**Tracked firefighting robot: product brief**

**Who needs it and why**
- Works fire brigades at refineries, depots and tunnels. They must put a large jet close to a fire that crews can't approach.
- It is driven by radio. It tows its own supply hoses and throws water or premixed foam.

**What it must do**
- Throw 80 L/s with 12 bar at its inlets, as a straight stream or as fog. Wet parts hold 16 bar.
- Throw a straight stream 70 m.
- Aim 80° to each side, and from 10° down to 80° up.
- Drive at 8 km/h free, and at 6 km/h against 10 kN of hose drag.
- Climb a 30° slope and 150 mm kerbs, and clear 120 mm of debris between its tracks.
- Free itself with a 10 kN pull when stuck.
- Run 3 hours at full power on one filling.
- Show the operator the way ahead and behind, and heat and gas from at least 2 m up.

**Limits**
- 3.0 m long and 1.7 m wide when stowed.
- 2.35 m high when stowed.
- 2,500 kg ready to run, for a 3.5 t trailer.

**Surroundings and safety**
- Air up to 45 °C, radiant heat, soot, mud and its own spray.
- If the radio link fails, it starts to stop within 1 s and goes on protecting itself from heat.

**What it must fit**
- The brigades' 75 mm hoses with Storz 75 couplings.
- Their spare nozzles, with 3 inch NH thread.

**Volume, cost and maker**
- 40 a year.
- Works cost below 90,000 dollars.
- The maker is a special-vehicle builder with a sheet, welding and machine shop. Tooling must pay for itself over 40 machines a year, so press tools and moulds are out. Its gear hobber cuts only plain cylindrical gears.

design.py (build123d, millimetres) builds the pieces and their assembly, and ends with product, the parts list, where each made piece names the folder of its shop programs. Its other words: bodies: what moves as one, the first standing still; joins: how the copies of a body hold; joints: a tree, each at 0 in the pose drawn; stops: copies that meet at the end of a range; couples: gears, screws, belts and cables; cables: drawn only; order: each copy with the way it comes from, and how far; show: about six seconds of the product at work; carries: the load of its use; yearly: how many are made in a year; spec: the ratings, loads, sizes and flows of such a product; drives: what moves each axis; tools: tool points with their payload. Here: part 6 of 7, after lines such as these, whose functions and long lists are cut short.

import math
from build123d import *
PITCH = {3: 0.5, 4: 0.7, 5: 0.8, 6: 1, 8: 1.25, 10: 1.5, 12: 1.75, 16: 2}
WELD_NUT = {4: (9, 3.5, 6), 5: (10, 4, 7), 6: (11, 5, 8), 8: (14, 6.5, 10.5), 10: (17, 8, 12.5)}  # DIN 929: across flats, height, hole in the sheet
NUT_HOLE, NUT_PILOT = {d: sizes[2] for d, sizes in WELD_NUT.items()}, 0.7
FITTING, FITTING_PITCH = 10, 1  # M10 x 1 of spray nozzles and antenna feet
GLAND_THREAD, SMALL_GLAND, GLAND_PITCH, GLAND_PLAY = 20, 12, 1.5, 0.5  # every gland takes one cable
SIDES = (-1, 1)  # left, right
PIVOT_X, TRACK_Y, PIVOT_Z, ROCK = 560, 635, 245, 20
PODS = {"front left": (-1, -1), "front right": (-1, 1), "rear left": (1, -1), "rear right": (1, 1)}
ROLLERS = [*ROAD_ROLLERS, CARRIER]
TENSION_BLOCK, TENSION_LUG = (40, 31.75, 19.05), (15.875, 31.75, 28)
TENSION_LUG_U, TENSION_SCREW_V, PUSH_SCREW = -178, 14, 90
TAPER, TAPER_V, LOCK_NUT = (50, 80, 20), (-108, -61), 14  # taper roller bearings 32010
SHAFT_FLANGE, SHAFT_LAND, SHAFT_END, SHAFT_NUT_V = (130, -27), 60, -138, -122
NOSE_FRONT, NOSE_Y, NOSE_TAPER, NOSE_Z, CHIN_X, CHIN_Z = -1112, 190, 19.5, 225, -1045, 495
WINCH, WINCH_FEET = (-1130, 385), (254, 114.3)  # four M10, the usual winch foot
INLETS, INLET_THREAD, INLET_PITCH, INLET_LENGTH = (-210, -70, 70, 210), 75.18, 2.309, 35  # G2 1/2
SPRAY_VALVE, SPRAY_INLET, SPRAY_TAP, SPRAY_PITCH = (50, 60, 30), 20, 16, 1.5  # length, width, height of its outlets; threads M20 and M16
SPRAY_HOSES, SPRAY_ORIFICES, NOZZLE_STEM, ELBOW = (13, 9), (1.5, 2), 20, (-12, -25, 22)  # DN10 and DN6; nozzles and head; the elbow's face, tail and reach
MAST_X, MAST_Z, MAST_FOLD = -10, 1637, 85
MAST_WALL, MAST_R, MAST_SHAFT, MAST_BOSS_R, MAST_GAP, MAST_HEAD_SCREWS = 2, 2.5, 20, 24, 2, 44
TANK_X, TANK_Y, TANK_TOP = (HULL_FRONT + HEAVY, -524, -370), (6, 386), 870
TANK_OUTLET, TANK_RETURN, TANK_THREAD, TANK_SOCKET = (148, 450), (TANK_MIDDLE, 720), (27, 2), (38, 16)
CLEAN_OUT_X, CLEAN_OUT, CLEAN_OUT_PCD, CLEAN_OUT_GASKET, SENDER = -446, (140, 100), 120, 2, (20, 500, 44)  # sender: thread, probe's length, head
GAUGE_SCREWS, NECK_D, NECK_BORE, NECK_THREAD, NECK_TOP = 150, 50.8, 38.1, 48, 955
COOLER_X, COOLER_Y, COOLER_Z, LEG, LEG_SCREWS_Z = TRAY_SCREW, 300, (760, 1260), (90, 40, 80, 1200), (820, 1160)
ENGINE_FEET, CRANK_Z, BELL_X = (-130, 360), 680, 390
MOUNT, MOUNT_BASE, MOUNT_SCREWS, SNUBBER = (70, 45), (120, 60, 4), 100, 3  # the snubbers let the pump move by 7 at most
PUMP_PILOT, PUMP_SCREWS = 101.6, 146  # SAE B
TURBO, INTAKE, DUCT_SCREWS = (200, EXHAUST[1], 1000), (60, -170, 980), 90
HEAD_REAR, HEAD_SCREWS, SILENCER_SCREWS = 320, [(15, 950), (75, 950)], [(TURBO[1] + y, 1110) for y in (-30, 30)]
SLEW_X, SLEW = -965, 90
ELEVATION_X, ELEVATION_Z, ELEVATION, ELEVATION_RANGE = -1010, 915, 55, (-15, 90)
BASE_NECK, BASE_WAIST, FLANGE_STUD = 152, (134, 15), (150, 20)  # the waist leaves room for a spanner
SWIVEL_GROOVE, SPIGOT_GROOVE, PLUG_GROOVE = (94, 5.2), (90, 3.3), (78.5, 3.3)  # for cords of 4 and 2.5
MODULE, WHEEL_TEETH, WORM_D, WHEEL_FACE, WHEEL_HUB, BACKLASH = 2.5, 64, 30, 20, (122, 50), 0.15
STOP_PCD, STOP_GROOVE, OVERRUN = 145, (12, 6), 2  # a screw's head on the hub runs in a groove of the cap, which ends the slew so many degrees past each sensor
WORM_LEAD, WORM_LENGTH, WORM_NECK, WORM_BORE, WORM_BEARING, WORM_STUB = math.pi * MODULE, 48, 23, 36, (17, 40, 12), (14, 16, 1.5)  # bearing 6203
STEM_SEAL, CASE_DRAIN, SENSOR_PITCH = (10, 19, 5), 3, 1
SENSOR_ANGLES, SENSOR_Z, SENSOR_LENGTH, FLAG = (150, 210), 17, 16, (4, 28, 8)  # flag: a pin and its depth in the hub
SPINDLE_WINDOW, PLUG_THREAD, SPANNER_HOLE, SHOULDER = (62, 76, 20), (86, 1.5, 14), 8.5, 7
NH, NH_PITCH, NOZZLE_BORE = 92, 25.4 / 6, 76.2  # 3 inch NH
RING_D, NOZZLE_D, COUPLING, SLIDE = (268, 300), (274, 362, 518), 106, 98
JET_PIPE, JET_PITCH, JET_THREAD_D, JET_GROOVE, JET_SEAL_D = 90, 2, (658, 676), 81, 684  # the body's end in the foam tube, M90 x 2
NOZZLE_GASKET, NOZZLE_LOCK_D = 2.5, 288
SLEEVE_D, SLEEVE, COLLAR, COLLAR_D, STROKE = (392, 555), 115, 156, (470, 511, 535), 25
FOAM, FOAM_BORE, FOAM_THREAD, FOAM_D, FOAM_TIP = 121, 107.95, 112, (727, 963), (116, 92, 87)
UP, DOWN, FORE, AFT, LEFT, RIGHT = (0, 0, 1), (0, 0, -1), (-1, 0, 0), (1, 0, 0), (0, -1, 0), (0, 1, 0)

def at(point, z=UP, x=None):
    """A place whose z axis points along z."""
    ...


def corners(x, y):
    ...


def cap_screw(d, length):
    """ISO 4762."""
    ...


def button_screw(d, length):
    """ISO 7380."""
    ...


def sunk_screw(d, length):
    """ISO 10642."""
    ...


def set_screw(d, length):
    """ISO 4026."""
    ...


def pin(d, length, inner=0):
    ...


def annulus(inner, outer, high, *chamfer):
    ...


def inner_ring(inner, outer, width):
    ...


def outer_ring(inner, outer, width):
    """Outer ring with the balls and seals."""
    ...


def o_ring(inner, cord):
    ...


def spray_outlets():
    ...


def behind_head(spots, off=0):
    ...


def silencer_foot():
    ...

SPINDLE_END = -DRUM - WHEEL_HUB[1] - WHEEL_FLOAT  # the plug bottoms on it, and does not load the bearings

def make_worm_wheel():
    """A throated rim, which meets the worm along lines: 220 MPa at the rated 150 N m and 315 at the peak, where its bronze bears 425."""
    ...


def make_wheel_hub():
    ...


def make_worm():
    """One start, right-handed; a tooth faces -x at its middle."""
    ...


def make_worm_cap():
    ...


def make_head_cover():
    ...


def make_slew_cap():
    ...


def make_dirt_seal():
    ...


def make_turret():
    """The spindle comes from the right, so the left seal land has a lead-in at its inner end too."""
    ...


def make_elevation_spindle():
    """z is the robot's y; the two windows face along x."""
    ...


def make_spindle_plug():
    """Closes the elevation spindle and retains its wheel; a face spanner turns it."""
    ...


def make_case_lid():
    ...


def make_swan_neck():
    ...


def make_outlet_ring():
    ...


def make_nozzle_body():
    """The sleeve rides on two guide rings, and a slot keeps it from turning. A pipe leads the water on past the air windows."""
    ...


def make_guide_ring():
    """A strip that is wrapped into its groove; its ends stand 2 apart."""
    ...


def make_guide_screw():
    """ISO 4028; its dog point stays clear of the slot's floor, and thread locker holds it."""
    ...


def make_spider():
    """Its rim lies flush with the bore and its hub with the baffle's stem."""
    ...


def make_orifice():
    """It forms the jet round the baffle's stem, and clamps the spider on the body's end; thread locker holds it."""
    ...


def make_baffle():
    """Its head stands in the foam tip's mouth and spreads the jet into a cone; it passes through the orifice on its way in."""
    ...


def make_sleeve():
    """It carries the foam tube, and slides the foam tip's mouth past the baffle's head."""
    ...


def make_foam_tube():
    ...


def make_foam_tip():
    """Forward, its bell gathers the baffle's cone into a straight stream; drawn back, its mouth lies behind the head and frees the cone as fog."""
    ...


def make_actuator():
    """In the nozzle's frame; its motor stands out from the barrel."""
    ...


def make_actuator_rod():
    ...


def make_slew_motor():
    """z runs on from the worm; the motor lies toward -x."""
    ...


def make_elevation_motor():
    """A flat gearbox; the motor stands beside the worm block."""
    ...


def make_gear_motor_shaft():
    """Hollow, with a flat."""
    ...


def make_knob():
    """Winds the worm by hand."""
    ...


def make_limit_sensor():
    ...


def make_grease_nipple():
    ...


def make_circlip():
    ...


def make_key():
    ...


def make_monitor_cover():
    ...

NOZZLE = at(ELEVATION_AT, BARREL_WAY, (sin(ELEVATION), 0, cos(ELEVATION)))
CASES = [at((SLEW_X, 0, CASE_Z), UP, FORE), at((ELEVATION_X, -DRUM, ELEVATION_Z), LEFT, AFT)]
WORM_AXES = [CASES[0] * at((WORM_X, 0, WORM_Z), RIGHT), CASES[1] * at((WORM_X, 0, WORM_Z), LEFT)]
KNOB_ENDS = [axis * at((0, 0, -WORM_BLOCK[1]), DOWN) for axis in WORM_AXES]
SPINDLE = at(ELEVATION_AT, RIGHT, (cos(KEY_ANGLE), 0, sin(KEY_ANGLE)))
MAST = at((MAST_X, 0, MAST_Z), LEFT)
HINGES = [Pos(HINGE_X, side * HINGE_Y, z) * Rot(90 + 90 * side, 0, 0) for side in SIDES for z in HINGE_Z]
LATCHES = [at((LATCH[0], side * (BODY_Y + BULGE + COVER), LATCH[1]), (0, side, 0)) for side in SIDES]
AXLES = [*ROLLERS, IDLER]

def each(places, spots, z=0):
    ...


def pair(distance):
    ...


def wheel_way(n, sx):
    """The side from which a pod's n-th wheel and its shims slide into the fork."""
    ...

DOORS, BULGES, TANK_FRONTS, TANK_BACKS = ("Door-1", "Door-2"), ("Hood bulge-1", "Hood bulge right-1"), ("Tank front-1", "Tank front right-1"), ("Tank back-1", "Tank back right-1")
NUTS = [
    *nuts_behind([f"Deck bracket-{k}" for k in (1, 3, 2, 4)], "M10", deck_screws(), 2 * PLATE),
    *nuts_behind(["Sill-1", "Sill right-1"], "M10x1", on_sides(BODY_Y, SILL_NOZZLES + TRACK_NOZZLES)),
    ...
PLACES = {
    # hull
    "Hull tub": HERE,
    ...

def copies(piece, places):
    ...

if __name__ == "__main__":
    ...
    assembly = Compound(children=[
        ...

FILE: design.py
        *copies(make_slew_cap(), PLACES["Slew cap"]),  # Slew cap
        *copies(cap_screw(6, 20), PLACES["Slew cap screw"]),  # Slew cap screw
        *copies(make_circlip(), PLACES["Circlip"]),  # Circlip
        *copies(make_dirt_seal(), PLACES["Dirt seal"]),  # Dirt seal
        *copies(o_ring(SWIVEL_GROOVE[0], 4), PLACES["Swivel seal"]),  # Swivel seal
        *copies(o_ring(SPIGOT_GROOVE[0], 2.5), PLACES["Spigot seal"]),  # Spigot seal
        *copies(sunk_screw(6, 30), PLACES["Spindle screw"]),  # Spindle screw
        *copies(make_worm_wheel(), PLACES["Worm wheel"]),  # Worm wheel
        *copies(make_wheel_hub(), PLACES["Wheel hub"]),  # Wheel hub
        *copies(cap_screw(5, 25), PLACES["Rim screw"]),  # Rim screw
        *copies(cap_screw(6, 6), PLACES["Stop screw"]),  # Stop screw
        *copies(pin(*FLAG[:2]), PLACES["Flag"]),  # Flag
        *copies(make_key(), PLACES["Key"]),  # Key
        *copies(make_worm(), PLACES["Worm"]),  # Worm
        *copies(inner_ring(*WORM_BEARING), PLACES["Worm bearing inner"]),  # Worm bearing inner
        *copies(outer_ring(*WORM_BEARING), PLACES["Worm bearing outer"]),  # Worm bearing outer
        *copies(make_worm_cap(), PLACES["Worm cap"]),  # Worm cap
        *copies(cap_screw(5, 16), PLACES["Worm cap screw"]),  # Worm cap screw
        *copies(annulus(STEM_SEAL[0], STEM_SEAL[1] + 0.3, STEM_SEAL[2]), PLACES["Stem seal"]),  # Stem seal
        *copies(make_knob(), PLACES["Knob"]),  # Knob
        *copies(make_slew_motor(), PLACES["Slew motor"]),  # Slew motor
        *copies(make_gear_motor_shaft(), PLACES["Slew motor shaft"]),  # Slew motor shaft
        *copies(make_head_cover(), PLACES["Head cover"]),  # Head cover
        *copies(cap_screw(5, 80), PLACES["Slew motor screw"]),  # Slew motor screw
        *copies(make_elevation_motor(), PLACES["Elevation motor"]),  # Elevation motor
        *copies(make_gear_motor_shaft(), PLACES["Elevation motor shaft"]),  # Elevation motor shaft
        *copies(cap_screw(5, 30), PLACES["Elevation motor screw"]),  # Elevation motor screw
        *copies(make_limit_sensor(), PLACES["Limit sensor"]),  # Limit sensor
        *copies(make_grease_nipple(), PLACES["Case nipple"]),  # Case nipple
        *copies(make_turret(), PLACES["Turret"]),  # Turret
        *copies(make_elevation_spindle(), PLACES["Elevation spindle"]),  # Elevation spindle
        *copies(make_spindle_plug(), PLACES["Spindle plug"]),  # Spindle plug
        *copies(o_ring(PLUG_GROOVE[0], 2.5), PLACES["Plug seal"]),  # Plug seal
        *copies(make_case_lid(), PLACES["Case lid"]),  # Case lid
        *copies(cap_screw(6, 16), PLACES["Case lid screw"]),  # Case lid screw
        *copies(make_monitor_cover(), PLACES["Monitor cover"]),  # Monitor cover
        *copies(button_screw(5, 20), PLACES["Cover screw"]),  # Cover screw
        *copies(make_swan_neck(), PLACES["Swan neck"]),  # Swan neck
        *copies(make_outlet_ring(), PLACES["Outlet ring"]),  # Outlet ring
        *copies(annulus(NOZZLE_BORE, NH, NOZZLE_GASKET), PLACES["Nozzle gasket"]),  # Nozzle gasket
        *copies(make_spider(), PLACES["Spider"]),  # Spider
        *copies(make_baffle(), PLACES["Baffle"]),  # Baffle
        *copies(cap_screw(10, 35), PLACES["Baffle screw"]),  # Baffle screw
        *copies(make_orifice(), PLACES["Orifice"]),  # Orifice
        *copies(o_ring(JET_GROOVE, 2.5), PLACES["Orifice seal"]),  # Orifice seal
        *copies(make_nozzle_body(), PLACES["Nozzle body"]),  # Nozzle body
        *copies(set_screw(6, 6), PLACES["Nozzle lock"]),  # Nozzle lock
        *copies(o_ring(SLIDE - 4, 2.5), PLACES["Sleeve seal"]),  # Sleeve seal
        *copies(make_guide_ring(), PLACES["Guide ring"]),  # Guide ring
        *copies(make_sleeve(), PLACES["Sleeve"]),  # Sleeve
        *copies(make_guide_screw(), PLACES["Guide screw"]),  # Guide screw
        *copies(make_foam_tube(), PLACES["Foam tube"]),  # Foam tube
        *copies(make_foam_tip(), PLACES["Foam tip"]),  # Foam tip
        *copies(make_actuator(), PLACES["Actuator"]),  # Actuator
        *copies(make_actuator_rod(), PLACES["Actuator rod"]),  # Actuator rod
        *copies(cap_screw(4, 10), PLACES["Actuator screw"]),  # Actuator screw
        *copies(cap_screw(5, 50), PLACES["Rod screw"]),  # Rod screw
    ])


# ================================================================ the product
RED, GREY, BLACK = "#c8231c paint", "#4b4b49 paint", "black paint"


def made(folder, material, finish, **more):
    return {"folder": folder, "material": material, "finish": finish, **more}


def bought(name, finish, material, grams, **more):
    return {"bought": name, "finish": finish, "material": material, "grams": grams, **more}


def thread(outside, d, z0, z1, pitch=None):
    return {"male": outside, "d": d, "pitch": pitch or PITCH[d], "from": [0, 0, z0], "to": [0, 0, z1]}


def male(d, length, pitch=None):
    return thread(True, d, 0, -length, pitch)


def female(d, z0, z1, pitch=None):
    return thread(False, d, z0, z1, pitch)


def point(place, x=0, y=0, z=0):
    return [round(v, 3) for v in (place * Pos(x, y, z)).position]


def axis(place, way=UP):
    return [round(v, 6) for v in (place * Pos(way)).position - place.position]


def bolts(d, depth, places, pitch=None):
    return [{**female(d, 0, 0, pitch), "from": point(place), "to": point(place, z=-depth)} for place in places]


MAIN_VALVE = "wafer butterfly valve DN100 PN16 with 24 V fail-safe actuator, which its own capacitor shuts when power drops, and position signal"
ENGINE_THREADS = bolts(8, 13, each([Pos(*TURBO), Pos(*INTAKE)], pair(DUCT_SCREWS))) + bolts(12, 24, each([at((BELL_X, 0, CRANK_Z), AFT)], pair(PUMP_SCREWS)))
ENGINE_THREADS += bolts(10, 18, behind_head(HEAD_SCREWS))

PIECES = {
    # hull
    "Hull tub": made("hull_tub", "mild steel S235", GREY),
    "Front wall": made("front_wall", "mild steel S235", GREY),
    "Rear wall": made("rear_wall", "mild steel S235", GREY),
    "Cross member": made("cross_member", "mild steel S235", GREY),
    "Bearer": made("bearer", "mild steel S235", GREY),
    "Nose side": made("nose_side", "mild steel S235", GREY),
    "Nose front": made("nose_front", "mild steel S235", GREY),
    "Deck bracket": made("deck_bracket", "mild steel S235", GREY),
    "Sill": made("sill", "mild steel S235", GREY),
    "Sill right": made("sill_right", "mild steel S235", GREY),
    "Sill bulge": made("sill_bulge", "mild steel S235", GREY),
    "Sill bulge right": made("sill_bulge_right", "mild steel S235", GREY),
    "Sill spacer": made("sill_spacer", "stainless steel 304", "stainless steel"),
    "Sill screw": {"bought": "ISO7380 M6x45", "finish": "blackened steel"},
    "Tow eye": made("tow_eye", "mild steel S235", GREY),
    "Deck": made("deck", "mild steel S235", RED),
    "Deck screw": {"bought": "ISO7380 M10x25", "finish": "stainless steel"},
    "Weld nut M4": bought("weld nut DIN 929 M4", "steel", "steel", 1.5, threads=[female(4, -NUT_PILOT, WELD_NUT[4][1])]),
    "Weld nut M5": bought("weld nut DIN 929 M5", "steel", "steel", 2, threads=[female(5, -NUT_PILOT, WELD_NUT[5][1])]),
    "Weld nut M6": bought("weld nut DIN 929 M6", "steel", "steel", 3, threads=[female(6, -NUT_PILOT, WELD_NUT[6][1])]),
    "Weld nut M8": bought("weld nut DIN 929 M8", "steel", "steel", 6, threads=[female(8, -NUT_PILOT, WELD_NUT[8][1])]),
    "Weld nut M10": bought("weld nut DIN 929 M10", "steel", "steel", 10, threads=[female(10, -NUT_PILOT, WELD_NUT[10][1])]),
    "Weld nut M10x1": bought("weld nut DIN 929 M10x1", "steel", "steel", 10, threads=[female(FITTING, -NUT_PILOT, WELD_NUT[FITTING][1], FITTING_PITCH)]),
    "Winch grommet": bought("rubber grommet 29 x 35", "black rubber", "rubber EPDM", 5),
    "Probe grommet": bought("rubber grommet 5 x 9, for a wall of 6", "black rubber", "rubber EPDM", 1),
    "Spray grommet": bought("rubber grommet 13 x 19, for a wall of 6", "black rubber", "rubber EPDM", 2),
    "Port grommet": bought("oblong rubber grommet 100 x 34", "black rubber", "rubber EPDM", 25),
    "Winch": bought("winch 12 kN with motor 24 V 2 kW, planetary gear, load brake, fairlead, rope and hook", BLACK, "steel", 23000, threads=bolts(10, 18, [at((CHIN_X - WINCH[0], y, z), AFT) for y, z in corners(*WINCH_FEET)])),
    "Winch drum": bought("winch 12 kN with motor 24 V 2 kW, planetary gear, load brake, fairlead, rope and hook", "blackened steel", "steel", 7000),
    "Winch screw": {"bought": "ISO4017 M10x20"},
    "Hook": bought("winch 12 kN with motor 24 V 2 kW, planetary gear, load brake, fairlead, rope and hook", RED, "steel", 380),
    "Probe foot": made("probe_foot", "stainless steel 304", "stainless steel"),
    "Probe rod": made("probe_rod", "stainless steel 304", "stainless steel"),
    "Probe screw": {"bought": "ISO4762 M6x16"},
    "Probe tip": bought("temperature probe 24 V, M16", "black plastic", "steel", 150, threads=[male(16, 15)]),
    # waterway
    "Header": made("header", "stainless steel 304", "stainless steel"),
    "Water box": made("water_box", "stainless steel 304", "stainless steel"),
    "Box end": made("box_end", "stainless steel 304", "stainless steel"),
    "Water pipe": made("water_pipe", "stainless steel 304", "stainless steel"),
    "Riser": made("riser", "stainless steel 304", "stainless steel"),
    "Riser flange": made("riser_flange", "stainless steel 304", "stainless steel"),
    "Inlet socket": made("inlet_socket", "stainless steel 304", "stainless steel", threads=[female(INLET_THREAD, INLET_LENGTH - 20, INLET_LENGTH, INLET_PITCH)]),
    "Coupling": bought("Storz 75 hose coupling with check valve, 2.5 inch BSP", "aluminium", "aluminium", 1400, threads=[male(INLET_THREAD, 18, INLET_PITCH)]),
    "Pipe strap": bought("pipe clamp DIN 1593 for 88.9", "zinc steel", "steel", 300),
    "Strap screw": {"bought": "ISO4762 M8x12"},
    "Main valve": bought(MAIN_VALVE, "#2a4f8f paint", "ductile iron", 7500),
    "Valve disc": bought(MAIN_VALVE, "stainless steel", "stainless steel 316", 500),
    "Valve spool": made("valve_spool", "stainless steel 304", "stainless steel"),
    "Spool seal": {"bought": "ORING 112x2.5"},
    "Drain plug": bought("pipe plug DIN 906 M10 x 1", "stainless steel", "stainless steel 304", 4, threads=[male(FITTING, 8, FITTING_PITCH)]),
    "Spray valve": bought("solenoid water valve DN12 PN16, 24 V 10 W, open without power, with strainer", "brass", "brass", 1100,
                          threads=[male(SPRAY_INLET, 9, SPRAY_PITCH), *bolts(SPRAY_TAP, 12, spray_outlets(), SPRAY_PITCH)]),
    "Spray tap": bought("hose nipple M16 x 1.5 for DN10", "brass", "brass", 35, threads=[male(SPRAY_TAP, 10, SPRAY_PITCH)]),
    "Spray head": bought("cooling spray head M10 x 1, orifice 2", "stainless steel", "stainless steel 304", 450, threads=[male(FITTING, NOZZLE_STEM, FITTING_PITCH)]),
    "Sill nozzle": bought("cooling spray nozzle M10 x 1, orifice 1.5", "stainless steel", "stainless steel 304", 50, threads=[male(FITTING, NOZZLE_STEM, FITTING_PITCH)]),
    "Track nozzle": bought("cooling spray nozzle M10 x 1, orifice 1.5", "stainless steel", "stainless steel 304", 50, threads=[male(FITTING, NOZZLE_STEM, FITTING_PITCH)]),
    "Roof nozzle": bought("cooling spray nozzle M10 x 1, orifice 1.5", "stainless steel", "stainless steel 304", 50, threads=[male(FITTING, NOZZLE_STEM, FITTING_PITCH)]),
    "Nozzle elbow": bought("swivel elbow M10 x 1 with hose tail for DN6", "brass", "brass", 22, threads=[female(FITTING, -NOZZLE_STEM - 1, ELBOW[0], FITTING_PITCH)]),
    # pivots
    "Pivot plate": made("pivot_plate", "structural steel S355", BLACK),
    "Pivot stub": made("pivot_stub", "structural steel S355", BLACK),
    "Thrust ring": made("thrust_ring", "steel C45", "zinc steel"),
    "Stop post": made("stop_post", "structural steel S355", BLACK),
    "Stop sleeve": bought("polyurethane buffer sleeve 43.5 x 63 x 46, 95 Shore A", "black rubber", "TPU", 90),
    "Pivot screw": {"bought": "ISO4762 M16x50"},
    "Pivot doubler": made("pivot_doubler", "structural steel S355", BLACK),
    "Pivot knee": made("pivot_knee", "structural steel S355", BLACK),
    "Pivot cap": made("pivot_cap", "steel C45", "zinc steel"),
    "Cap screw": {"bought": "ISO4017 M16x40"},
    # pods
    "Pivot hub": made("pivot_hub", "structural steel S355", BLACK),
    "Inner plate": made("inner_plate", "structural steel S355", BLACK),
    "Outer plate": made("outer_plate", "structural steel S355", BLACK),
    "Pod tie": made("pod_tie", "structural steel S355", BLACK),
    "Guard post": made("guard_post", "structural steel S355", BLACK),
    "Tension lug": made("tension_lug", "structural steel S355", BLACK, threads=bolts(10, TENSION_LUG[0], [at((TENSION_LUG[0] / 2, 0, TENSION_SCREW_V), AFT)])),
    "Stop arm": made("stop_arm", "structural steel S355", BLACK),
    "Stop shoe": made("stop_shoe", "structural steel S355", BLACK),
    "Pivot bush": made("pivot_bush", "phosphor bronze", "bronze"),
    "Pivot seal": {"bought": "ORING 78x5"},
    "Hub nipple": bought("grease nipple M8", "zinc steel", "steel", 5, threads=[male(8, 7)]),
    "Road roller": made("road_roller", "steel C45", BLACK),
    "Idler": made("idler", "cast iron", BLACK),
    "Axle": made("axle", "steel C45", "steel"),
    "Wheel bearing inner": {"bought": "BEARING 6205"},
    "Wheel bearing outer": {"bought": "BEARING 6205"},
    "Wheel seal": bought("cassette shaft seal 32 x 52 x 7", "black rubber", "rubber NBR", 15),
    "Axle collar": made("axle_collar", "stainless steel 304", "stainless steel"),
    "Axle shim": bought("pack of slotted shims 50 x 50, slot 13, 1 to 3 thick to suit", "stainless steel", "stainless steel 304", 32),
    "Axle screw": {"bought": "ISO4017 M12x40"},
    "Tension block": made("tension_block", "mild steel S235", "zinc steel"),
    "Idler screw": {"bought": "ISO4017 M12x60"},
    "Push screw": {"bought": "ISO4017 M10x90"},
    "Lock nut": {"bought": "ISO4032 M10"},
    "Drive housing": made("drive_housing", "steel C45", BLACK),
    "Housing screw": {"bought": "ISO4762 M10x30"},
    "Housing plug": bought("pipe plug DIN 906 M10 x 1", "stainless steel", "stainless steel 304", 4, threads=[male(FITTING, 8, FITTING_PITCH)]),
    "Taper cup": bought("taper roller bearing 32010, 50 x 80 x 20", "steel", "bearing steel 100Cr6", 160),
    "Taper cone": bought("taper roller bearing 32010, 50 x 80 x 20", "steel", "bearing steel 100Cr6", 210),
    "Shaft seal": bought("cassette shaft seal 60 x 80 x 10", "black rubber", "rubber NBR", 45),
    "Drive shaft": made("drive_shaft", "alloy steel 42CrMo4", "steel", threads=[thread(True, TAPER[0], SHAFT_NUT_V, TAPER_V[0] - 2, 1.5)]),
    "Shaft nut": bought("self-locking shaft nut KMK10, M50 x 1.5", "steel", "steel", 160, threads=[female(TAPER[0], 0, LOCK_NUT, 1.5)]),
    "Shaft plug": bought("sealing cap 40 x 8", "black rubber", "rubber NBR", 15),
    "Sprocket": made("sprocket", "wear steel 450 HB", BLACK),
    "Sprocket screw": {"bought": "ISO4762 M12x40"},
    "Track motor": bought("hydraulic orbital motor 315 cm3 with splined shaft, case drain, spring-applied brake and speed pickup", BLACK, "cast iron", 20400),
    "Track motor shaft": bought("hydraulic orbital motor 315 cm3 with splined shaft, case drain, spring-applied brake and speed pickup", "steel", "steel", 600),
    "Motor screw": {"bought": "ISO4762 M12x35"},
    "Track": bought("rubber track 230 x 72 x 32 with steel cords and cores", "black rubber", "rubber NR", 42000),
    "Guard": made("guard", "mild steel S235", RED),
    "Guard b": made("guard_b", "mild steel S235", RED),
    "Guard panel": made("guard_panel", "mild steel S235", RED),
    "Guard screw": {"bought": "ISO7380 M10x20", "finish": "stainless steel"},
    # power plant
    "Tank tray": made("tank_tray", "mild steel S235", BLACK),
    "Battery shelf": made("battery_shelf", "mild steel S235", BLACK),
    "Sunk screw": {"bought": "ISO10642 M6x12"},
    "Shelf screw": {"bought": "ISO4762 M10x16"},
    "Tank front": made("tank_front", "mild steel S235", BLACK),
    "Tank front right": made("tank_front_right", "mild steel S235", BLACK),
    "Tank back": made("tank_back", "mild steel S235", BLACK),
    "Tank back right": made("tank_back_right", "mild steel S235", BLACK),
    "Tank foot": made("tank_foot", "mild steel S235", BLACK),
    "Tank pad": made("tank_pad", "mild steel S235", BLACK),
    "Pad screw": {"bought": "ISO4017 M10x16"},
    "Tank ring": made("tank_ring", "mild steel S235", BLACK),
    "Tank gasket": bought("flat gasket for a cleaning cover, 100 x 140 x 2", "black rubber", "rubber NBR", 20),
    "Tank cover": made("tank_cover", "mild steel S235", "zinc steel"),
    "Tank cover screw": {"bought": "ISO4762 M6x16"},
    "Level sender": bought("level and temperature sender 24 V with CAN output, probe 500, M20 x 1.5 with seal", "aluminium", "aluminium", 300, threads=[male(SENDER[0], 12, GLAND_PITCH)]),
    "Filler neck": made("filler_neck", "mild steel S235", BLACK, threads=[thread(True, NECK_THREAD, NECK_TOP - TANK_TOP - 20, NECK_TOP - TANK_TOP, 2)]),
    "Neck collar": bought("rubber filler neck grommet 51 x 60", "black rubber", "rubber NBR", 25),
    "Filler cap": bought("filler cap with breather, M48 x 2", "chrome", "steel", 180, threads=[female(NECK_THREAD, -16, 0, 2)]),
    "Tank socket": bought("weld socket M27 x 2", "steel", "steel", 70, threads=[female(TANK_THREAD[0], 0, TANK_SOCKET[1], TANK_THREAD[1])]),

    "Tank plug": bought("magnetic drain plug DIN 908 M27 x 2 with sealing ring", "zinc steel", "steel", 80, threads=[male(TANK_THREAD[0], TANK_SOCKET[1], TANK_THREAD[1])]),
    "Oil cock": bought("ball cock DN20 with long neck M27 x 2 and hose tail", "brass", "brass", 560, threads=[male(TANK_THREAD[0], TANK_SOCKET[1], TANK_THREAD[1])]),
    "Fuel cock": bought("ball cock with long neck M27 x 2 and hose tail for DN8", "brass", "brass", 560, threads=[male(TANK_THREAD[0], TANK_SOCKET[1], TANK_THREAD[1])]),
    "Oil nipple": bought("hose nipple M27 x 2 for DN20", "zinc steel", "steel", 90, threads=[male(TANK_THREAD[0], TANK_SOCKET[1], TANK_THREAD[1])]),
    "Fuel nipple": bought("hose nipple M27 x 2 for DN8", "zinc steel", "steel", 110, threads=[male(TANK_THREAD[0], TANK_SOCKET[1], TANK_THREAD[1])]),
    "Level gauge": bought("level gauge with thermometer and seals, centres 150", "#d8d8d0 plastic", "PA6", 160),
    "Gauge screw": bought("hollow screw M10 x 20 of the level gauge", "zinc steel", "steel", 20, threads=[male(10, 20)]),
    "Tank screw": {"bought": "ISO4762 M8x16"},
    "Cooler leg": made("cooler_leg", "mild steel S235", BLACK),
    "Leg screw": {"bought": "ISO4762 M10x20"},
    "Cooler": bought("radiator and oil cooler with guarded blowing fan 24 V 600 W", BLACK, "aluminium", 34000, threads=bolts(8, 14, [at((0, side * COOLER_Y, z), (0, side, 0)) for side in SIDES for z in LEG_SCREWS_Z])),
    "Cooler screw": {"bought": "ISO4762 M8x16"},
    "Bulkhead": made("bulkhead", "mild steel S235", BLACK),
    "Bulkhead screw": {"bought": "ISO4762 M8x10"},
    "Stay screw": {"bought": "ISO4762 M6x10"},
    "Bulkhead seal": bought("self-adhesive cellular rubber strip 20 x 16", "black rubber", "foam", 110),
    "Oil grommet": bought("rubber grommet 28 x 34", "black rubber", "rubber NBR", 3),
    "Fuel grommet": bought("rubber grommet 13 x 20, for a wall of 2.5", "black rubber", "rubber NBR", 1.5),
    "Engine mount": bought("captive rubber engine mount with snubbers, 3 mm of travel, 120 kg, M10, base holes 100 apart", BLACK, "steel", 750, threads=bolts(10, 16, [Pos(0, 0, MOUNT[1])])),
    "Mount screw": {"bought": "ISO4762 M10x16"},
    "Engine": bought("water-cooled turbo diesel engine 46 kW with 24 V starter and alternator, SAE B face", "#4a5a66 paint", "cast iron", 230000, threads=ENGINE_THREADS),
    "Engine screw": {"bought": "ISO4762 M10x25"},
    "Pump": bought("back-to-back tandem axial piston pump 2 x 46 cm3, 250 bar, 24 V proportional control, with charge pump and flow dividers", BLACK, "cast iron", 66000),
    "Pump screw": {"bought": "ISO4762 M12x35"},
    "Silencer bracket": made("silencer_bracket", "mild steel S235", "zinc steel"),
    "Bracket screw": {"bought": "ISO4017 M10x20"},
    "Silencer screw": {"bought": "ISO4017 M8x20"},
    "Silencer": bought("lagged exhaust silencer with spark arrester, inlet bellows and gasket, foot and flexible outlet socket", "stainless steel", "stainless steel 304", 9000,
                       threads=bolts(8, 10, silencer_foot())),
    "Air filter": bought("dry air filter", "black plastic", "PP", 3000),
    "Duct screw": {"bought": "ISO4017 M8x20"},
    "Valve block": bought("brake valve block with solenoid 24 V and filter", "aluminium", "aluminium", 2500),
    "Block screw": {"bought": "ISO4762 M8x20"},
    "Battery": bought("lead starter battery 12 V 75 Ah", "black plastic", "PP", 20000),
    "Battery strap": made("battery_strap", "mild steel S235", BLACK),
    "Battery screw": {"bought": "ISO4762 M8x16"},
    "Post fuse": bought("battery post clamp with fuse 300 A and cover", "red plastic", "brass", 130),
    "Power fuses": bought("covered fuse holder with fuses 150 A, 80 A and 70 A", "black plastic", "PA6", 260),
    # control box
    "Control rack": made("control_rack", "mild steel S235", BLACK),
    "Rack leg": made("rack_leg", "mild steel S235", BLACK),
    "Rack screw": {"bought": "ISO4017 M8x20"},
    "Rack foot screw": {"bought": "ISO4762 M10x16"},
    "Control box": made("control_box", "mild steel S235", "light grey paint"),
    "Box screw": {"bought": "ISO4762 M6x12"},
    "Standoff": {"bought": "STANDOFF M3x12"},
    "Controller board": made("controller_board", "FR4", "green plastic"),
    "Driver board": made("driver_board", "FR4", "green plastic"),
    "Board screw": {"bought": "ISO4762 M3x6"},
    "Radio": bought("safety radio receiver and video encoder 12 V 15 W, with two monitored stop relays in series, 24 V 4 A", "aluminium", "aluminium", 700),
    "Converter": bought("DC converter 24 V to 12 V 10 A", "aluminium", "aluminium", 300),
    "Contactor": bought("stop contactor 24 V 100 A", "black plastic", "PA6", 430),
    "Fuse block": bought("blade fuse and relay block, 12 ways, 100 A", "black plastic", "PA6", 200),
    "Unit screw": {"bought": "ISO4762 M4x10"},
    "Box gland": bought("cable gland M20 x 1.5, IP68, for one cable of 7 to 13 mm", "black plastic", "PA6", 12, threads=[male(GLAND_THREAD, 9, GLAND_PITCH)]),
    "Gland nut": bought("gland lock nut M20 x 1.5", "black plastic", "PA6", 2, threads=[female(GLAND_THREAD, 0, 5, GLAND_PITCH)]),
    "Small gland": bought("cable gland M12 x 1.5, IP68, for one cable of 3 to 6.5 mm", "black plastic", "PA6", 4, threads=[male(SMALL_GLAND, 9, GLAND_PITCH)]),
    "Small gland nut": bought("gland lock nut M12 x 1.5", "black plastic", "PA6", 1, threads=[female(SMALL_GLAND, 0, 5, GLAND_PITCH)]),
    "Box drain": bought("breather drain M12 x 1.5, IP66", "stainless steel", "stainless steel 304", 15, threads=[male(SMALL_GLAND, 9, GLAND_PITCH)]),
    "Drain nut": bought("castellated lock nut M12 x 1.5 of the breather drain", "stainless steel", "stainless steel 304", 4, threads=[female(SMALL_GLAND, 0, 5, GLAND_PITCH)]),
    "Junction box": bought("sealed junction box with 35-pole plug and terminals", "black plastic", "PA6", 180),
    "Junction screw": {"bought": "ISO4762 M4x10"},
    "Lid gasket": made("lid_gasket", "foam", "black rubber"),
    "Control lid": made("control_lid", "mild steel S235", "light grey paint"),
    "Lid screw": {"bought": "ISO4762 M5x10"},
    "Deck gland": bought("cable gland M20 x 1.5, IP68, for one cable of 7 to 13 mm", "black plastic", "PA6", 12, threads=[male(GLAND_THREAD, 9, GLAND_PITCH)]),
    "Sensor gland": bought("cable gland M12 x 1.5, IP68, for one cable of 3 to 6.5 mm", "black plastic", "PA6", 4, threads=[male(SMALL_GLAND, 9, GLAND_PITCH)]),
    "Roof gland": bought("cable gland M20 x 1.5 with reducing seal, for cables of 4 to 8 mm", "black plastic", "PA6", 12, threads=[male(GLAND_THREAD, 9, GLAND_PITCH)]),
    # covers
    "Step cover": made("step_cover", "mild steel S235", RED),
    "Step end": made("step_end", "mild steel S235", RED),
    "Step end right": made("step_end_right", "mild steel S235", RED),
    "Step rail": made("step_rail", "mild steel S235", RED),
    "Step screw": {"bought": "ISO4762 M6x20"},
    "Hood side": made("hood_side", "mild steel S235", RED),
    "Hood bulge": made("hood_bulge", "mild steel S235", RED),
    "Hood bulge right": made("hood_bulge_right", "mild steel S235", RED),
    "Bulge gusset": made("bulge_gusset", "mild steel S235", RED),
    "Roof": made("roof", "mild steel S235", RED),
    "Roof panel": made("roof_panel", "mild steel S235", RED),
    "Mast pad": made("mast_pad", "mild steel S235", RED),
    "Rear panel": made("rear_panel", "mild steel S235", RED),
    "Hatch strip": made("hatch_strip", "mild steel S235", RED),
    "Rear hatch": made("rear_hatch", "mild steel S235", RED),
    "Hatch screw": {"bought": "ISO7380 M6x12", "finish": "stainless steel"},
    "Hood rail": made("hood_rail", "mild steel S235", RED),
    "Hood post": made("hood_post", "mild steel S235", RED),
    "Hood beam": made("hood_beam", "mild steel S235", RED),
    "Hood divider": made("hood_divider", "mild steel S235", RED),
    "Divider grommet": bought("rubber grommet 5 x 9, for a wall of 2.5", "black rubber", "rubber EPDM", 1),
    "Hood screw": {"bought": "ISO4762 M8x16"},
    "Cowl": made("cowl", "mild steel S235", "#77756f paint"),
    "Cowl screw": {"bought": "ISO7380 M6x12", "finish": "stainless steel"},
    "Door": made("door", "mild steel S235", GREY),
    "Door grille": made("door_grille", "mild steel S235", GREY),
    "Hinge fixed": bought("surface hinge 68 x 64", BLACK, "zinc", 110),
    "Hinge moving": bought("surface hinge 68 x 64", BLACK, "zinc", 80),
    "Frame hinge screw": {"bought": "ISO7380 M5x12"},
    "Door hinge screw": {"bought": "ISO7380 M5x12"},
    "Latch": bought("quarter-turn cam lock with detent and adjustable cam", BLACK, "zinc", 150),
    "Latch cam": bought("quarter-turn cam lock with detent and adjustable cam", "chrome", "steel", 40),
    "Latch screw": {"bought": "ISO7380 M5x12"},
    "Lamp": bought("LED strip lamp 24 V 10 W", "#e8e4dc plastic", "PC", 60),
    "Lamp screw": {"bought": "ISO7380 M4x12", "finish": "stainless steel"},
    "Camera": bought("road camera 12 V 2 W, IP68", "black plastic", "aluminium", 140),
    "Camera screw": {"bought": "ISO7380 M4x12", "finish": "stainless steel"},
    "Stop button": bought("emergency stop button 22 mm", "red plastic", "PA6", 60, threads=[male(22, 16, 1)]),
    "Isolator": bought("battery isolator 22 mm, 250 A", "black plastic", "PA6", 150, threads=[male(22, 16, 1)]),
    "Panel nut": bought("panel nut M22 x 1", "zinc steel", "steel", 8, threads=[female(22, 0, 5, 1)]),
    "Antenna": bought("glass fibre rod antenna, M10 x 1", "black plastic", "PA6", 220, threads=[male(FITTING, 12, FITTING_PITCH)]),
    "Whip": bought("whip antenna, M10 x 1", "#d8d8c8 plastic", "PA6", 60, threads=[male(FITTING, 12, FITTING_PITCH)]),
    "Beacon": bought("LED beacon 24 V 5 W, M10 x 1", "#d8d4cc plastic", "PC", 150, threads=[male(FITTING, 12, FITTING_PITCH)]),
    "Console": bought("radio control console with screen and emergency stop button", "#2c3034 plastic", "ABS", 3800),
    "Tailpipe": made("tailpipe", "stainless steel 304", "stainless steel"),
    "Tailpipe flange": made("tailpipe_flange", "stainless steel 304", "stainless steel"),
    "Tailpipe screw": {"bought": "ISO7380 M6x12", "finish": "stainless steel"},
    # mast
    "Mast cheek": made("mast_cheek", "mild steel S235", BLACK),
    "Mast bush": bought("flanged polymer bush 20 x 23", "black plastic", "acetal (POM)", 3),
    "Mast foot screw": {"bought": "ISO4762 M8x20"},
    "Mast root": made("mast_root", "aluminium 6061-T6", "#55554f paint"),
    "Mast leg": made("mast_leg", "aluminium 6061-T6", "#55554f paint"),
    "Mast grommet": bought("rubber grommet 5 x 9, for a wall of 2", "black rubber", "rubber EPDM", 1),
    "Mast top": made("mast_top", "aluminium 6061-T6", "#55554f paint"),
    "Sensor head": bought("sensor head 12 V with camera, thermal imager and gas cells", "#55554f paint", "aluminium", 1200, threads=bolts(6, 12, [at((x, y, 0), DOWN) for x, y in pair(MAST_HEAD_SCREWS)])),
    "Head screw": {"bought": "ISO4762 M6x20"},
    "Mast motor": bought("self-locking worm gear motor 24 V 30 W, 2 rpm, with end switches and position potentiometer", BLACK, "aluminium", 1500),
    "Mast motor shaft": bought("self-locking worm gear motor 24 V 30 W, 2 rpm, with end switches and position potentiometer", "steel", "steel", 230),
    "Mast motor screw": {"bought": "ISO4762 M5x50"},
    "Mast pin": bought("spring pin ISO 8752 8 x 45", "blackened steel", "spring steel", 11),
    # monitor
    "Monitor base": made("monitor_base", "stainless steel 304", RED),
    "Flange screw": bought("stud DIN 939 M16 x 150, 8.8", "zinc steel", "steel", 260, threads=[male(16, FLANGE_STUD[1]), thread(True, 16, FLANGE_STUD[0], FLANGE_STUD[0] - 44)]),
    "Flange nut": {"bought": "ISO4032 M16"},
    "Gear case": made("gear_case", "aluminium 6061-T6", RED),
    "Case screw": {"bought": "ISO4762 M6x20"},
    "Swivel bearing inner": bought("sealed stainless thin-section four-point ball bearing 100 x 125 x 13", "steel", "stainless steel 420", 130),
    "Swivel bearing outer": bought("sealed stainless thin-section four-point ball bearing 100 x 125 x 13", "steel", "stainless steel 420", 180),
    "Slew bearing inner": bought("sealed stainless ball bearing 61920, 100 x 140 x 20", "steel", "stainless steel 420", 300),
    "Slew bearing outer": bought("sealed stainless ball bearing 61920, 100 x 140 x 20", "steel", "stainless steel 420", 530),
    "Slew spindle": made("slew_spindle", "stainless steel 304", "stainless steel"),
    "Slew spacer": made("slew_spacer", "stainless steel 304", "stainless steel"),
    "Lead arm": made("lead_arm", "aluminium 5052-H32", RED),
    "Arm screw": {"bought": "ISO4762 M5x25"},
    "Lead clip": bought("rubber-lined P-clip DIN 3016 for 10, M5", "stainless steel", "stainless steel 304", 9),
    "Clip screw": {"bought": "ISO4762 M5x12"},
    "Slew cap": made("slew_cap", "aluminium 6061-T6", RED),
    "Slew cap screw": {"bought": "ISO4762 M6x20"},
    "Circlip": bought("retaining clip DIN 471 100 x 3", "blackened steel", "spring steel", 50),
    "Dirt seal": made("dirt_seal", "foam", "black rubber"),
    "Swivel seal": {"bought": "ORING 94x4"},
    "Spigot seal": {"bought": "ORING 90x2.5"},
    "Spindle screw": {"bought": "ISO10642 M6x30"},
    "Worm wheel": bought("throated worm wheel rim CuSn12, module 2.5, 64 teeth, for a right-hand single-start ZA worm of 30, bore 122", "bronze", "phosphor bronze", 1530),
    "Wheel hub": made("wheel_hub", "steel C45", "steel"),
    "Rim screw": {"bought": "ISO4762 M5x25"},
    "Stop screw": {"bought": "ISO4762 M6x6"},  # class 12.9
    "Flag": {"bought": "ISO2338 4x28"},
    "Key": bought("parallel key DIN 6885 A 12 x 8 x 32", "steel", "stainless steel 304", 22),
    "Worm": made("worm", "stainless steel 420", "stainless steel"),
    "Worm bearing inner": {"bought": "BEARING 6203"},
    "Worm bearing outer": {"bought": "BEARING 6203"},
    "Worm cap": made("worm_cap", "aluminium 6061-T6", RED),
    "Worm cap screw": {"bought": "ISO4762 M5x16"},
    "Stem seal": bought("rotary shaft seal 10 x 19 x 5", "black rubber", "rubber NBR", 2),
    "Knob": bought("star knob 64 with stainless stem, M8", "black plastic", "steel", 110, threads=[male(8, 12)]),
    "Slew motor": bought("bevel gear motor 24 V 110 W, 256 rpm, 3.2 N m, with Hall encoder", BLACK, "aluminium", 3600),
    "Slew motor shaft": bought("bevel gear motor 24 V 110 W, 256 rpm, 3.2 N m, with Hall encoder", "steel", "steel", 70),
    "Head cover": made("head_cover", "aluminium 6061-T6", RED),
    "Slew motor screw": {"bought": "ISO4762 M5x80"},
    "Elevation motor": bought("flat gear motor 24 V 85 W, 128 rpm, 4.7 N m, with Hall encoder", BLACK, "aluminium", 2200),
    "Elevation motor shaft": bought("flat gear motor 24 V 85 W, 128 rpm, 4.7 N m, with Hall encoder", "steel", "steel", 70),
    "Elevation motor screw": {"bought": "ISO4762 M5x30"},
    "Limit sensor": bought("inductive end sensor M8 x 1, 24 V", "stainless steel", "steel", 10, threads=[male(8, SENSOR_LENGTH, SENSOR_PITCH)]),
    "Case nipple": bought("grease nipple M8 x 1", "zinc steel", "steel", 5, threads=[male(8, 7, SENSOR_PITCH)]),
    "Turret": made("turret", "aluminium A356", RED),
    "Elevation spindle": made("elevation_spindle", "stainless steel 304", "stainless steel", threads=[female(PLUG_THREAD[0], SPINDLE_END, SPINDLE_END + PLUG_THREAD[2] - 0.3, PLUG_THREAD[1])]),
    "Spindle plug": made("spindle_plug", "aluminium 6061-T6", "aluminium", threads=[thread(True, PLUG_THREAD[0], 1 - PLUG_THREAD[2], -4, PLUG_THREAD[1])]),
    "Plug seal": {"bought": "ORING 78.5x2.5"},
    "Case lid": made("case_lid", "aluminium 5052-H32", RED),
    "Case lid screw": {"bought": "ISO4762 M6x16"},
    "Monitor cover": made("monitor_cover", "PA12", "black plastic"),
    "Cover screw": {"bought": "ISO7380 M5x20"},
    "Swan neck": made("swan_neck", "aluminium A356", RED),
    "Outlet ring": made("outlet_ring", "aluminium 6061-T6", RED, threads=[thread(True, NH, RING_D[0] + 8, RING_D[1], NH_PITCH)]),
    "Nozzle gasket": bought("flat gasket 3 inch NH", "black rubber", "rubber EPDM", 4),
    "Spider": made("spider", "stainless steel 304", "stainless steel"),
    "Baffle": made("baffle", "aluminium 6061-T6", "aluminium"),
    "Baffle screw": {"bought": "ISO4762 M10x35", "finish": "stainless steel", "material": "stainless steel 304"},
    "Nozzle body": made("nozzle_body", "aluminium 6061-T6", "#2b2926 anodised", threads=[female(NH, NOZZLE_D[0], RING_D[1] - 4, NH_PITCH), thread(True, JET_PIPE, *JET_THREAD_D, JET_PITCH)]),
    "Nozzle lock": {"bought": "ISO4026 M6x6"},
    "Sleeve seal": {"bought": "ORING 94x2.5"},
    "Guide ring": bought("split guide strip 95 x 98 x 10", "#6b5a3c plastic", "PTFE", 10, flexible=True),
    "Sleeve": made("sleeve", "aluminium 6061-T6", "#2b2926 anodised", threads=[thread(True, FOAM_THREAD, COLLAR_D[2] + 4, SLEEVE_D[1], 2)]),
    "Guide screw": bought("set screw ISO 4028 M8 x 12, dog point", "stainless steel", "stainless steel 304", 3, threads=[male(8, 8)]),
    "Foam tube": made("foam_tube", "aluminium 6061-T6", "#2b2926 paint", threads=[female(FOAM_THREAD, COLLAR_D[2], COLLAR_D[2] + 22, 2), female(FOAM_THREAD, FOAM_D[0] - 22, FOAM_D[0], 2)]),
    "Foam tip": made("foam_tip", "aluminium 6061-T6", "#2b2926 paint", threads=[thread(True, FOAM_THREAD, FOAM_D[0] - 20, FOAM_D[0] - 4, 2)]),
    "Orifice": made("orifice", "aluminium 6061-T6", "#2b2926 anodised", threads=[female(JET_PIPE, JET_THREAD_D[0], JET_THREAD_D[1] - JET_PITCH, JET_PITCH)]),
    "Orifice seal": {"bought": "ORING 81x2.5"},
    "Actuator": bought("linear actuator 24 V 15 W, 700 N, stroke 25, with lead screw, end switches and position potentiometer", BLACK, "aluminium", 600),
    "Actuator rod": bought("linear actuator 24 V 15 W, 700 N, stroke 25, with lead screw, end switches and position potentiometer", "steel", "steel", 60, threads=bolts(5, 12, [Pos(0, 0, COLLAR_D[0])])),
    "Actuator screw": {"bought": "ISO4762 M4x10"},
    "Rod screw": {"bought": "ISO4762 M5x50"},
}


def share(k, parts, *kinds):
    """The copies of those kinds that belong to the k-th of so many like assemblies."""
    return [f"{kind}-{n + 1}" for kind in kinds for n in range(k * len(PLACES[kind]) // parts, (k + 1) * len(PLACES[kind]) // parts)]


def every(*kinds):
    return share(0, 1, *kinds)


def nuts_on(*hosts):
    """The weld nuts that those copies carry."""
    return [f"Weld nut {size}-{sum(other[1] == size for other in NUTS[:k + 1])}" for k, (host, size, _) in enumerate(NUTS) if host in hosts]


def hinge(name, on, moves, place, way=None, **more):
    return {"name": name, "type": "hinge", "on": on, "moves": moves, "at": point(place), "axis": list(way or axis(place)), **more}


def joined(how, ones, others):
    """Joins each copy of the longer list to the copy of the shorter one in whose share it lies."""
    count = max(len(ones), len(others))
    return [[ones[k * len(ones) // count], others[k * len(others) // count], how] for k in range(count)]


def guard_of(k):
    return ("Guard-1", "Guard b-1", "Guard b-2", "Guard-2")[k]


def wheel_of(k, n):
    return f"Road roller-{len(ROLLERS) * k + n + 1}" if n < len(ROLLERS) else f"Idler-{k + 1}"


POD_PIECES = ("Pivot hub", "Inner plate", "Outer plate", "Pod tie", "Guard post", "Tension lug", "Stop arm", "Stop shoe", "Pivot bush", "Pivot seal", "Hub nipple", "Axle", "Wheel bearing inner",
              "Axle collar", "Axle shim", "Axle screw", "Tension block", "Idler screw", "Push screw", "Lock nut", "Drive housing", "Housing screw", "Housing plug", "Taper cup", "Shaft seal",
              "Track motor", "Motor screw", "Track", "Guard panel", "Guard screw")
SPROCKET_PIECES = ("Sprocket", "Sprocket screw", "Drive shaft", "Taper cone", "Shaft nut", "Shaft plug", "Track motor shaft")
WHEEL_NAMES = ("roller 1", "roller 2", "roller 3", "carrier", "idler")
ALL_WHEELS = len(PODS) * len(AXLES)

BODIES = {
    "hull": every("Hull tub"),
    "turret": every("Turret", "Slew spindle", "Slew spacer", "Stop screw", "Lead arm", "Arm screw", "Lead clip", "Clip screw", "Slew bearing inner", "Circlip", "Elevation motor", "Elevation motor screw", "Case lid", "Case lid screw", "Monitor cover", "Cover screw")
              + ["Swivel seal-1", "Swivel bearing inner-1"] + every("Swivel bearing outer")[1:] + share(0, 2, "Spigot seal", "Dirt seal", "Spindle screw", "Worm wheel", "Wheel hub", "Rim screw", "Flag", "Key")
              + share(1, 2, "Gear case", "Case screw", "Worm bearing outer", "Worm cap", "Worm cap screw", "Stem seal", "Limit sensor", "Case nipple"),
    "slew worm": share(0, 2, "Worm", "Worm bearing inner", "Knob") + every("Slew motor shaft"),
    "elevation worm": share(1, 2, "Worm", "Worm bearing inner", "Knob") + every("Elevation motor shaft"),
    "barrel": every("Swan neck", "Elevation spindle", "Spindle plug", "Plug seal", "Outlet ring", "Nozzle gasket", "Spider", "Baffle", "Baffle screw", "Nozzle body", "Nozzle lock", "Sleeve seal",
                    "Orifice", "Orifice seal", "Guide ring", "Actuator", "Actuator screw") + every("Swivel seal")[1:] + every("Swivel bearing inner")[1:]
              + share(1, 2, "Spigot seal", "Dirt seal", "Spindle screw", "Worm wheel", "Wheel hub", "Rim screw", "Flag", "Key"),
    "sleeve": every("Sleeve", "Guide screw", "Foam tube", "Foam tip", "Actuator rod", "Rod screw"),
    "mast": every("Mast root", "Mast leg", "Mast grommet", "Mast top", "Sensor head", "Head screw", "Mast motor shaft", "Mast pin"),
    "drum": every("Winch drum"),
    "disc": every("Valve disc"),
}
JOINTS = [
    hinge("slew", "hull", "turret", CASES[0], range=[-SLEW, SLEW]),
    hinge("slew worm", "hull", "slew worm", WORM_AXES[0]),
    hinge("elevation", "turret", "barrel", SPINDLE, range=[limit - ELEVATION for limit in ELEVATION_RANGE]),
    hinge("elevation worm", "turret", "elevation worm", WORM_AXES[1]),
    {"name": "pattern", "type": "slide", "on": "barrel", "moves": "sleeve", "at": point(NOZZLE, z=COLLAR_D[0]), "axis": axis(NOZZLE), "range": [-STROKE, 0]},
    hinge("mast fold", "hull", "mast", MAST, RIGHT, range=[0, MAST_FOLD]),
    hinge("winch", "hull", "drum", PLACES["Winch drum"][0], RIGHT),
    hinge("main valve", "hull", "disc", PLACES["Valve disc"][0], AFT, range=[0, 90]),
]
COUPLES = [{"follows": f"{name} worm", "drive": name, "ratio": -WHEEL_TEETH, "between": share(k, 2, "Worm", "Worm wheel")} for k, name in enumerate(("slew", "elevation"))]
STOPS = [{"joint": "slew", "at": side * (SLEW + OVERRUN), "between": every("Stop screw", "Slew cap")} for side in SIDES]
# Worm drives: 3.2 and 4.7 N m x 64 at an efficiency of 0.5. Track motors: 315 cm3 at 125 bar, and at the 180 bar to which the pump's relief valves are set.
DRIVES = [
    {"joint": "slew", "by": every("Slew motor", "Slew motor shaft"), "rated": 100, "peak": 200, "speed": 24},
    {"joint": "elevation", "by": every("Elevation motor", "Elevation motor shaft"), "rated": 150, "peak": 300, "speed": 12},
    {"joint": "pattern", "by": every("Actuator", "Actuator rod"), "rated": 700, "peak": 980, "speed": 5},
    {"joint": "mast fold", "by": every("Mast motor", "Mast motor shaft"), "rated": 45, "peak": 70, "speed": 12},
    {"joint": "winch", "by": every("Winch", "Winch drum"), "rated": 600, "peak": 750, "speed": 80, "brake": True},
    {"joint": "main valve", "by": every("Main valve", "Valve disc"), "rated": 60, "peak": 80, "speed": 9},
]

for k, (pod, (sx, _)) in enumerate(PODS.items()):
    BODIES[f"{pod} pod"] = share(k, 4, *POD_PIECES) + [guard_of(k)]
    BODIES[f"{pod} sprocket"] = share(k, 4, *SPROCKET_PIECES)
    JOINTS += [hinge(f"{pod} rock", "hull", f"{pod} pod", PLACES["Pivot hub"][k], RIGHT, range=[-ROCK, ROCK], holds_by="load"),
               hinge(f"{pod} drive", f"{pod} pod", f"{pod} sprocket", PLACES["Sprocket"][k], LEFT)]
    STOPS += [{"joint": f"{pod} rock", "at": -end * sx * ROCK, "between": [shoe, sleeve]} for end, shoe, sleeve in zip(SIDES, share(k, 4, "Stop shoe"), share(k, 4, "Stop sleeve"))]
    DRIVES += [{"joint": f"{pod} drive", "by": share(k, 4, "Track motor", "Track motor shaft"), "rated": 560, "peak": 800, "speed": 1060, "brake": True}]
    for n, wheel in enumerate(WHEEL_NAMES):
        BODIES[f"{pod} {wheel}"] = [wheel_of(k, n), *share(len(AXLES) * k + n, ALL_WHEELS, "Wheel bearing outer", "Wheel seal")]
        JOINTS += [hinge(f"{pod} {wheel}", f"{pod} pod", f"{pod} {wheel}", PLACES["Axle"][len(AXLES) * k + n], LEFT)]
        COUPLES += [{"follows": f"{pod} {wheel}", "drive": f"{pod} drive", "between": [wheel_of(k, n), f"Sprocket-{k + 1}"], "belt": f"Track-{k + 1}"}]

for k, (name, side) in enumerate(zip(("left", "right"), SIDES)):
    BODIES[f"{name} door"] = share(k, 2, "Door", "Door grille", "Hinge moving", "Door hinge screw", "Latch", "Latch screw") + nuts_on(DOORS[k])
    BODIES[f"{name} cam"] = share(k, 2, "Latch cam")
    JOINTS += [hinge(f"{name} door", "hull", f"{name} door", HINGES[2 * k], (0, 0, side), range=[0, 180], after={f"{name} latch": 90}, holds_by="hand"),
               hinge(f"{name} latch", f"{name} door", f"{name} cam", LATCHES[k], LEFT, range=[0, 90], holds_by=share(k, 2, "Latch", "Latch cam"))]
    STOPS += [{"joint": f"{name} door", "at": 0, "between": [f"Door-{k + 1}", every("Hood bulge", "Hood bulge right")[k]]},
              {"joint": f"{name} door", "at": 180, "between": [f"Hinge moving-{2 * k + 1}", f"Hinge fixed-{2 * k + 1}"]}]

# Screws, knob stems and end sensors go in with medium thread locker; couplings, plugs, nipples and the screws in the control box's floor with thread sealant.
WELDS = [
    (every("Front wall", "Rear wall", "Cross member", "Pivot doubler", "Sill", "Sill right"), every("Hull tub")),
    (every("Pivot knee"), every("Hull tub")),
    (every("Pivot knee"), every("Cross member")[::2]),
    (every("Pivot knee"), [doubler for end in range(2) for doubler in 2 * share(end, 2, "Pivot doubler")]),
    *[(every("Bearer"), [member]) for member in every("Cross member")],
    (every("Nose side"), every("Front wall")),
    (every("Nose side"), every("Nose front")),
    (every("Deck bracket"), every("Nose side")),
    (every("Sill bulge", "Sill bulge right"), every("Sill", "Sill right")),
    (every("Tow eye"), every("Rear wall")),
    (every("Probe rod"), every("Probe foot")),
    (every("Box end"), every("Header", "Water box")),
    (every("Water pipe", "Inlet socket"), every("Header")),
    (every("Water pipe", "Riser"), every("Water box")),
    (every("Riser flange"), every("Riser")),
    *[(every(kind), every("Pivot plate")) for kind in ("Pivot stub", "Stop post")],
    *[(every(kind), every("Pivot hub")) for kind in ("Inner plate", "Outer plate", "Stop arm")],
    *[(every("Pod tie"), every(kind)) for kind in ("Inner plate", "Outer plate")],
    (every("Guard post"), every("Outer plate")),
    (every("Stop shoe"), every("Stop arm")),
    (every("Tension lug"), [plate for k in range(4) for plate in share(k, 4, "Inner plate", "Outer plate")]),
    (every("Guard panel"), [guard_of(k) for k in range(4)]),
    *[(names, TANK_FRONTS) for names in (TANK_BACKS, every("Filler neck"), every("Tank pad"))],
    *[(every(kind), TANK_BACKS) for kind in ("Tank foot", "Tank socket", "Tank ring")],
    (every("Rack leg"), every("Control rack")),
    *[(every("Step end", "Step end right"), every(kind)) for kind in ("Step cover", "Step rail")],
    *[(every("Hood side"), every(*kinds)) for kinds in (["Roof"], ["Rear panel"], ["Hood rail"], ["Hood post"], ["Hood bulge", "Hood bulge right"])],
    (every("Bulge gusset"), every("Hood bulge", "Hood bulge right")),
    (every("Rear panel", "Roof panel"), every("Roof")),
    (every("Mast pad"), every("Roof panel")),
    (every("Hatch strip"), every("Rear panel")),
    (every("Hood divider"), ["Hood beam-1"]),
    (every("Hood post"), every("Hood rail")),
    *[(every("Hood beam"), share(k, 2, "Hood post")) for k in range(2)],
    (every("Door grille"), every("Door")),
    (every("Tailpipe flange"), every("Tailpipe")),
    *[(every("Mast leg"), every(kind)) for kind in ("Mast root", "Mast top")],
    (every("Outlet ring"), every("Swan neck")),
    *[(nuts_on(host), [host]) for host in dict.fromkeys(host for host, _, _ in NUTS)],
]
PRESSED = [
    (every("Pivot bush"), every("Pivot hub")),
    *[(every(kind), [wheel_of(k, n) for k in range(4) for n in range(len(AXLES))]) for kind in ("Wheel bearing outer", "Wheel seal")],
    *[(every(kind), every("Drive housing")) for kind in ("Taper cup", "Shaft seal")],
    (every("Shaft plug"), every("Drive shaft")),
    (every("Swivel bearing outer", "Slew bearing outer"), ["Monitor base-1", "Turret-1", "Turret-1", "Slew cap-1"]),
    (every("Slew bearing inner", "Swivel bearing inner"), every("Slew spindle", "Elevation spindle")),
    (every("Stem seal"), every("Worm cap")),
    (every("Worm bearing inner"), every("Worm")),
    (every("Standoff"), every("Control box")),
    (every("Mast bush"), every("Mast cheek")),
    (every("Mast pin"), every("Mast root", "Mast motor shaft")),
]
JOINS = [join for pair_ in WELDS for join in joined("weld", *pair_)] + [join for pair_ in PRESSED for join in joined("press", *pair_)]
JOINS += joined("snap", every("Port grommet"), every("Front wall", "Rear wall")) + joined("snap", every("Mast grommet"), every("Mast leg"))
JOINS += joined("snap", every("Winch grommet", "Probe grommet"), every("Nose front")) + joined("snap", every("Spray grommet"), every("Hull tub"))
JOINS += joined("snap", every("Oil grommet", "Fuel grommet"), every("Bulkhead")) + joined("snap", every("Divider grommet"), every("Hood divider"))
JOINS += [["Bulkhead seal-1", "Bulkhead-1", "glue"]]
JOINS += joined("snap", every("Guide ring"), every("Nozzle body")) + joined("snap", every("Neck collar"), every("Step cover"))
JOINS += [["Post fuse-1", "Battery-2", "clamp"]]
JOINS += joined("glue", every("Flag"), every("Wheel hub")) + joined("glue", every("Thrust ring"), every("Pivot stub"))  # retaining compound
JOINS += joined("snap", every("Stop sleeve"), every("Stop post")) + [["Circlip-1", "Slew spindle-1", "snap"], ["Console-1", "Roof panel-1", "rests"]]


# ---------------------------------------------------------------- order of assembly
def first(names):
    return [{"put": names}]


def put(names, way, travel, **more):
    """Copies that come from one side, one after the other."""
    return [{"put": [name], "from": list(way), "travel": travel, **more} for name in names]


def unit(names, way, travel):
    """Copies that come together: the parts of a bought unit, or like pieces that don't touch."""
    return [{"put": names, "from": list(way), "travel": travel}]


def place_of(name):
    kind, number = name.rsplit("-", 1)
    return PLACES[kind][int(number) - 1]


def fitted(names, travel=60, way=UP):
    """Screws and fittings, each along its own axis."""
    groups = {}
    for name in names:
        groups.setdefault((name.rsplit("-", 1)[0], *axis(place_of(name), way)), []).append(name)
    return [step for key, group in groups.items() for step in unit(group, key[1:], travel)]


def bearings(names, travel=60, way=UP):
    """Inner rings, each with its outer ring."""
    return [step for name in names for step in unit([name, name.replace("inner", "outer").replace("cone", "cup")], axis(place_of(name), way), travel)]


def group(name, steps, way, travel):
    return [{"group": name, "steps": steps}, {"put": [f"@{name}"], "from": list(way), "travel": travel}]


def by_path(names, *moves):
    return [{"put": names, "path": [list(move) for move in moves]}]


def nutted(host, travel=12):
    """A piece and its weld nuts, as the start of a group."""
    return first([host]) + fitted(nuts_on(host), travel)


def with_nuts(hosts, way, travel):
    """Pieces that get their weld nuts on the bench."""
    return [step for host in hosts for step in group(f"{host} with nuts", nutted(host), way, travel)]


def pod_steps(k, pod):
    (sx, sy), own = PODS[pod], lambda *kinds: share(k, 4, *kinds)
    out, inboard = (0, sy, 0), (0, -sy, 0)
    steps = first(own("Pivot hub")) + put(own("Inner plate", "Stop arm"), inboard, 150) + unit(own("Pod tie"), out, 200) + put(own("Outer plate"), out, 100)
    steps += unit(own("Stop shoe"), UP, 100) + fitted(own("Guard post", "Tension lug", "Pivot bush", "Pivot seal", "Hub nipple"), 80)
    for n, wheel in enumerate(WHEEL_NAMES):
        its = lambda *kinds: share(len(AXLES) * k + n, ALL_WHEELS, *kinds)
        build = first([wheel_of(k, n)]) + put(its("Axle"), out, 160) + bearings(its("Wheel bearing inner")) + fitted(its("Wheel seal", "Axle collar"))
        steps += group(f"{pod} {wheel}", build, wheel_way(n, sx), 240) + put(its("Axle shim"), wheel_way(n, sx), 160)
    steps += fitted(own("Axle screw", "Tension block", "Idler screw", "Lock nut"), 70) + fitted(own("Push screw"), 100)
    steps += put(own("Drive housing"), inboard, 140) + fitted(own("Housing screw"), 100) + bearings(own("Taper cone"), 140) + put(own("Shaft seal", "Drive shaft"), out, 300)
    steps += fitted(own("Shaft nut", "Housing plug")) + unit(own("Track motor", "Track motor shaft"), inboard, 100) + fitted(own("Motor screw"), 240)
    steps += by_path(own("Sprocket"), (0, 22 * sy, 0), (400 * sx, 0, 0)) + fitted(own("Sprocket screw", "Shaft plug"), 140)
    steps += [{"put": own("Track"), "in_place": "wound"}]  # the endless track goes over the sprocket first, then over the idler, which is slid back
    pivot = first(own("Pivot plate")) + put(own("Pivot stub"), out, 60) + fitted(own("Stop post", "Stop sleeve"), 100)
    guard = first([guard_of(k)]) + put(own("Guard panel"), DOWN, 300)
    return (group(f"{pod} pivot", pivot, out, 200) + fitted(own("Pivot screw"), 100) + fitted(own("Thrust ring"), 320) + group(f"{pod} pod", steps, out, 600)
            + fitted(own("Pivot cap", "Cap screw"), 100) + group(f"{pod} guard", guard, out, 300) + fitted(own("Guard screw")))


def worm_steps(k):
    """The worm is screwed into its wheel from the knob's end."""
    own = lambda *kinds: share(k, 2, *kinds)
    steps = put(own("Worm"), axis(KNOB_ENDS[k]), 180, lead=WORM_LEAD, at=point(WORM_AXES[k])) + bearings(own("Worm bearing inner"), 30)
    return steps + fitted(own("Worm cap", "Worm cap screw", "Stem seal"), 100) + fitted(own("Limit sensor", "Case nipple"), 30)


def wheel_steps(k, way, *more):
    own = lambda *kinds: share(k, 2, *kinds)
    return group(f"worm wheel {k + 1}", first(own("Wheel hub")) + fitted(own("Worm wheel"), 60, DOWN) + fitted(own("Rim screw", "Flag") + every(*more), 40), way, 100)
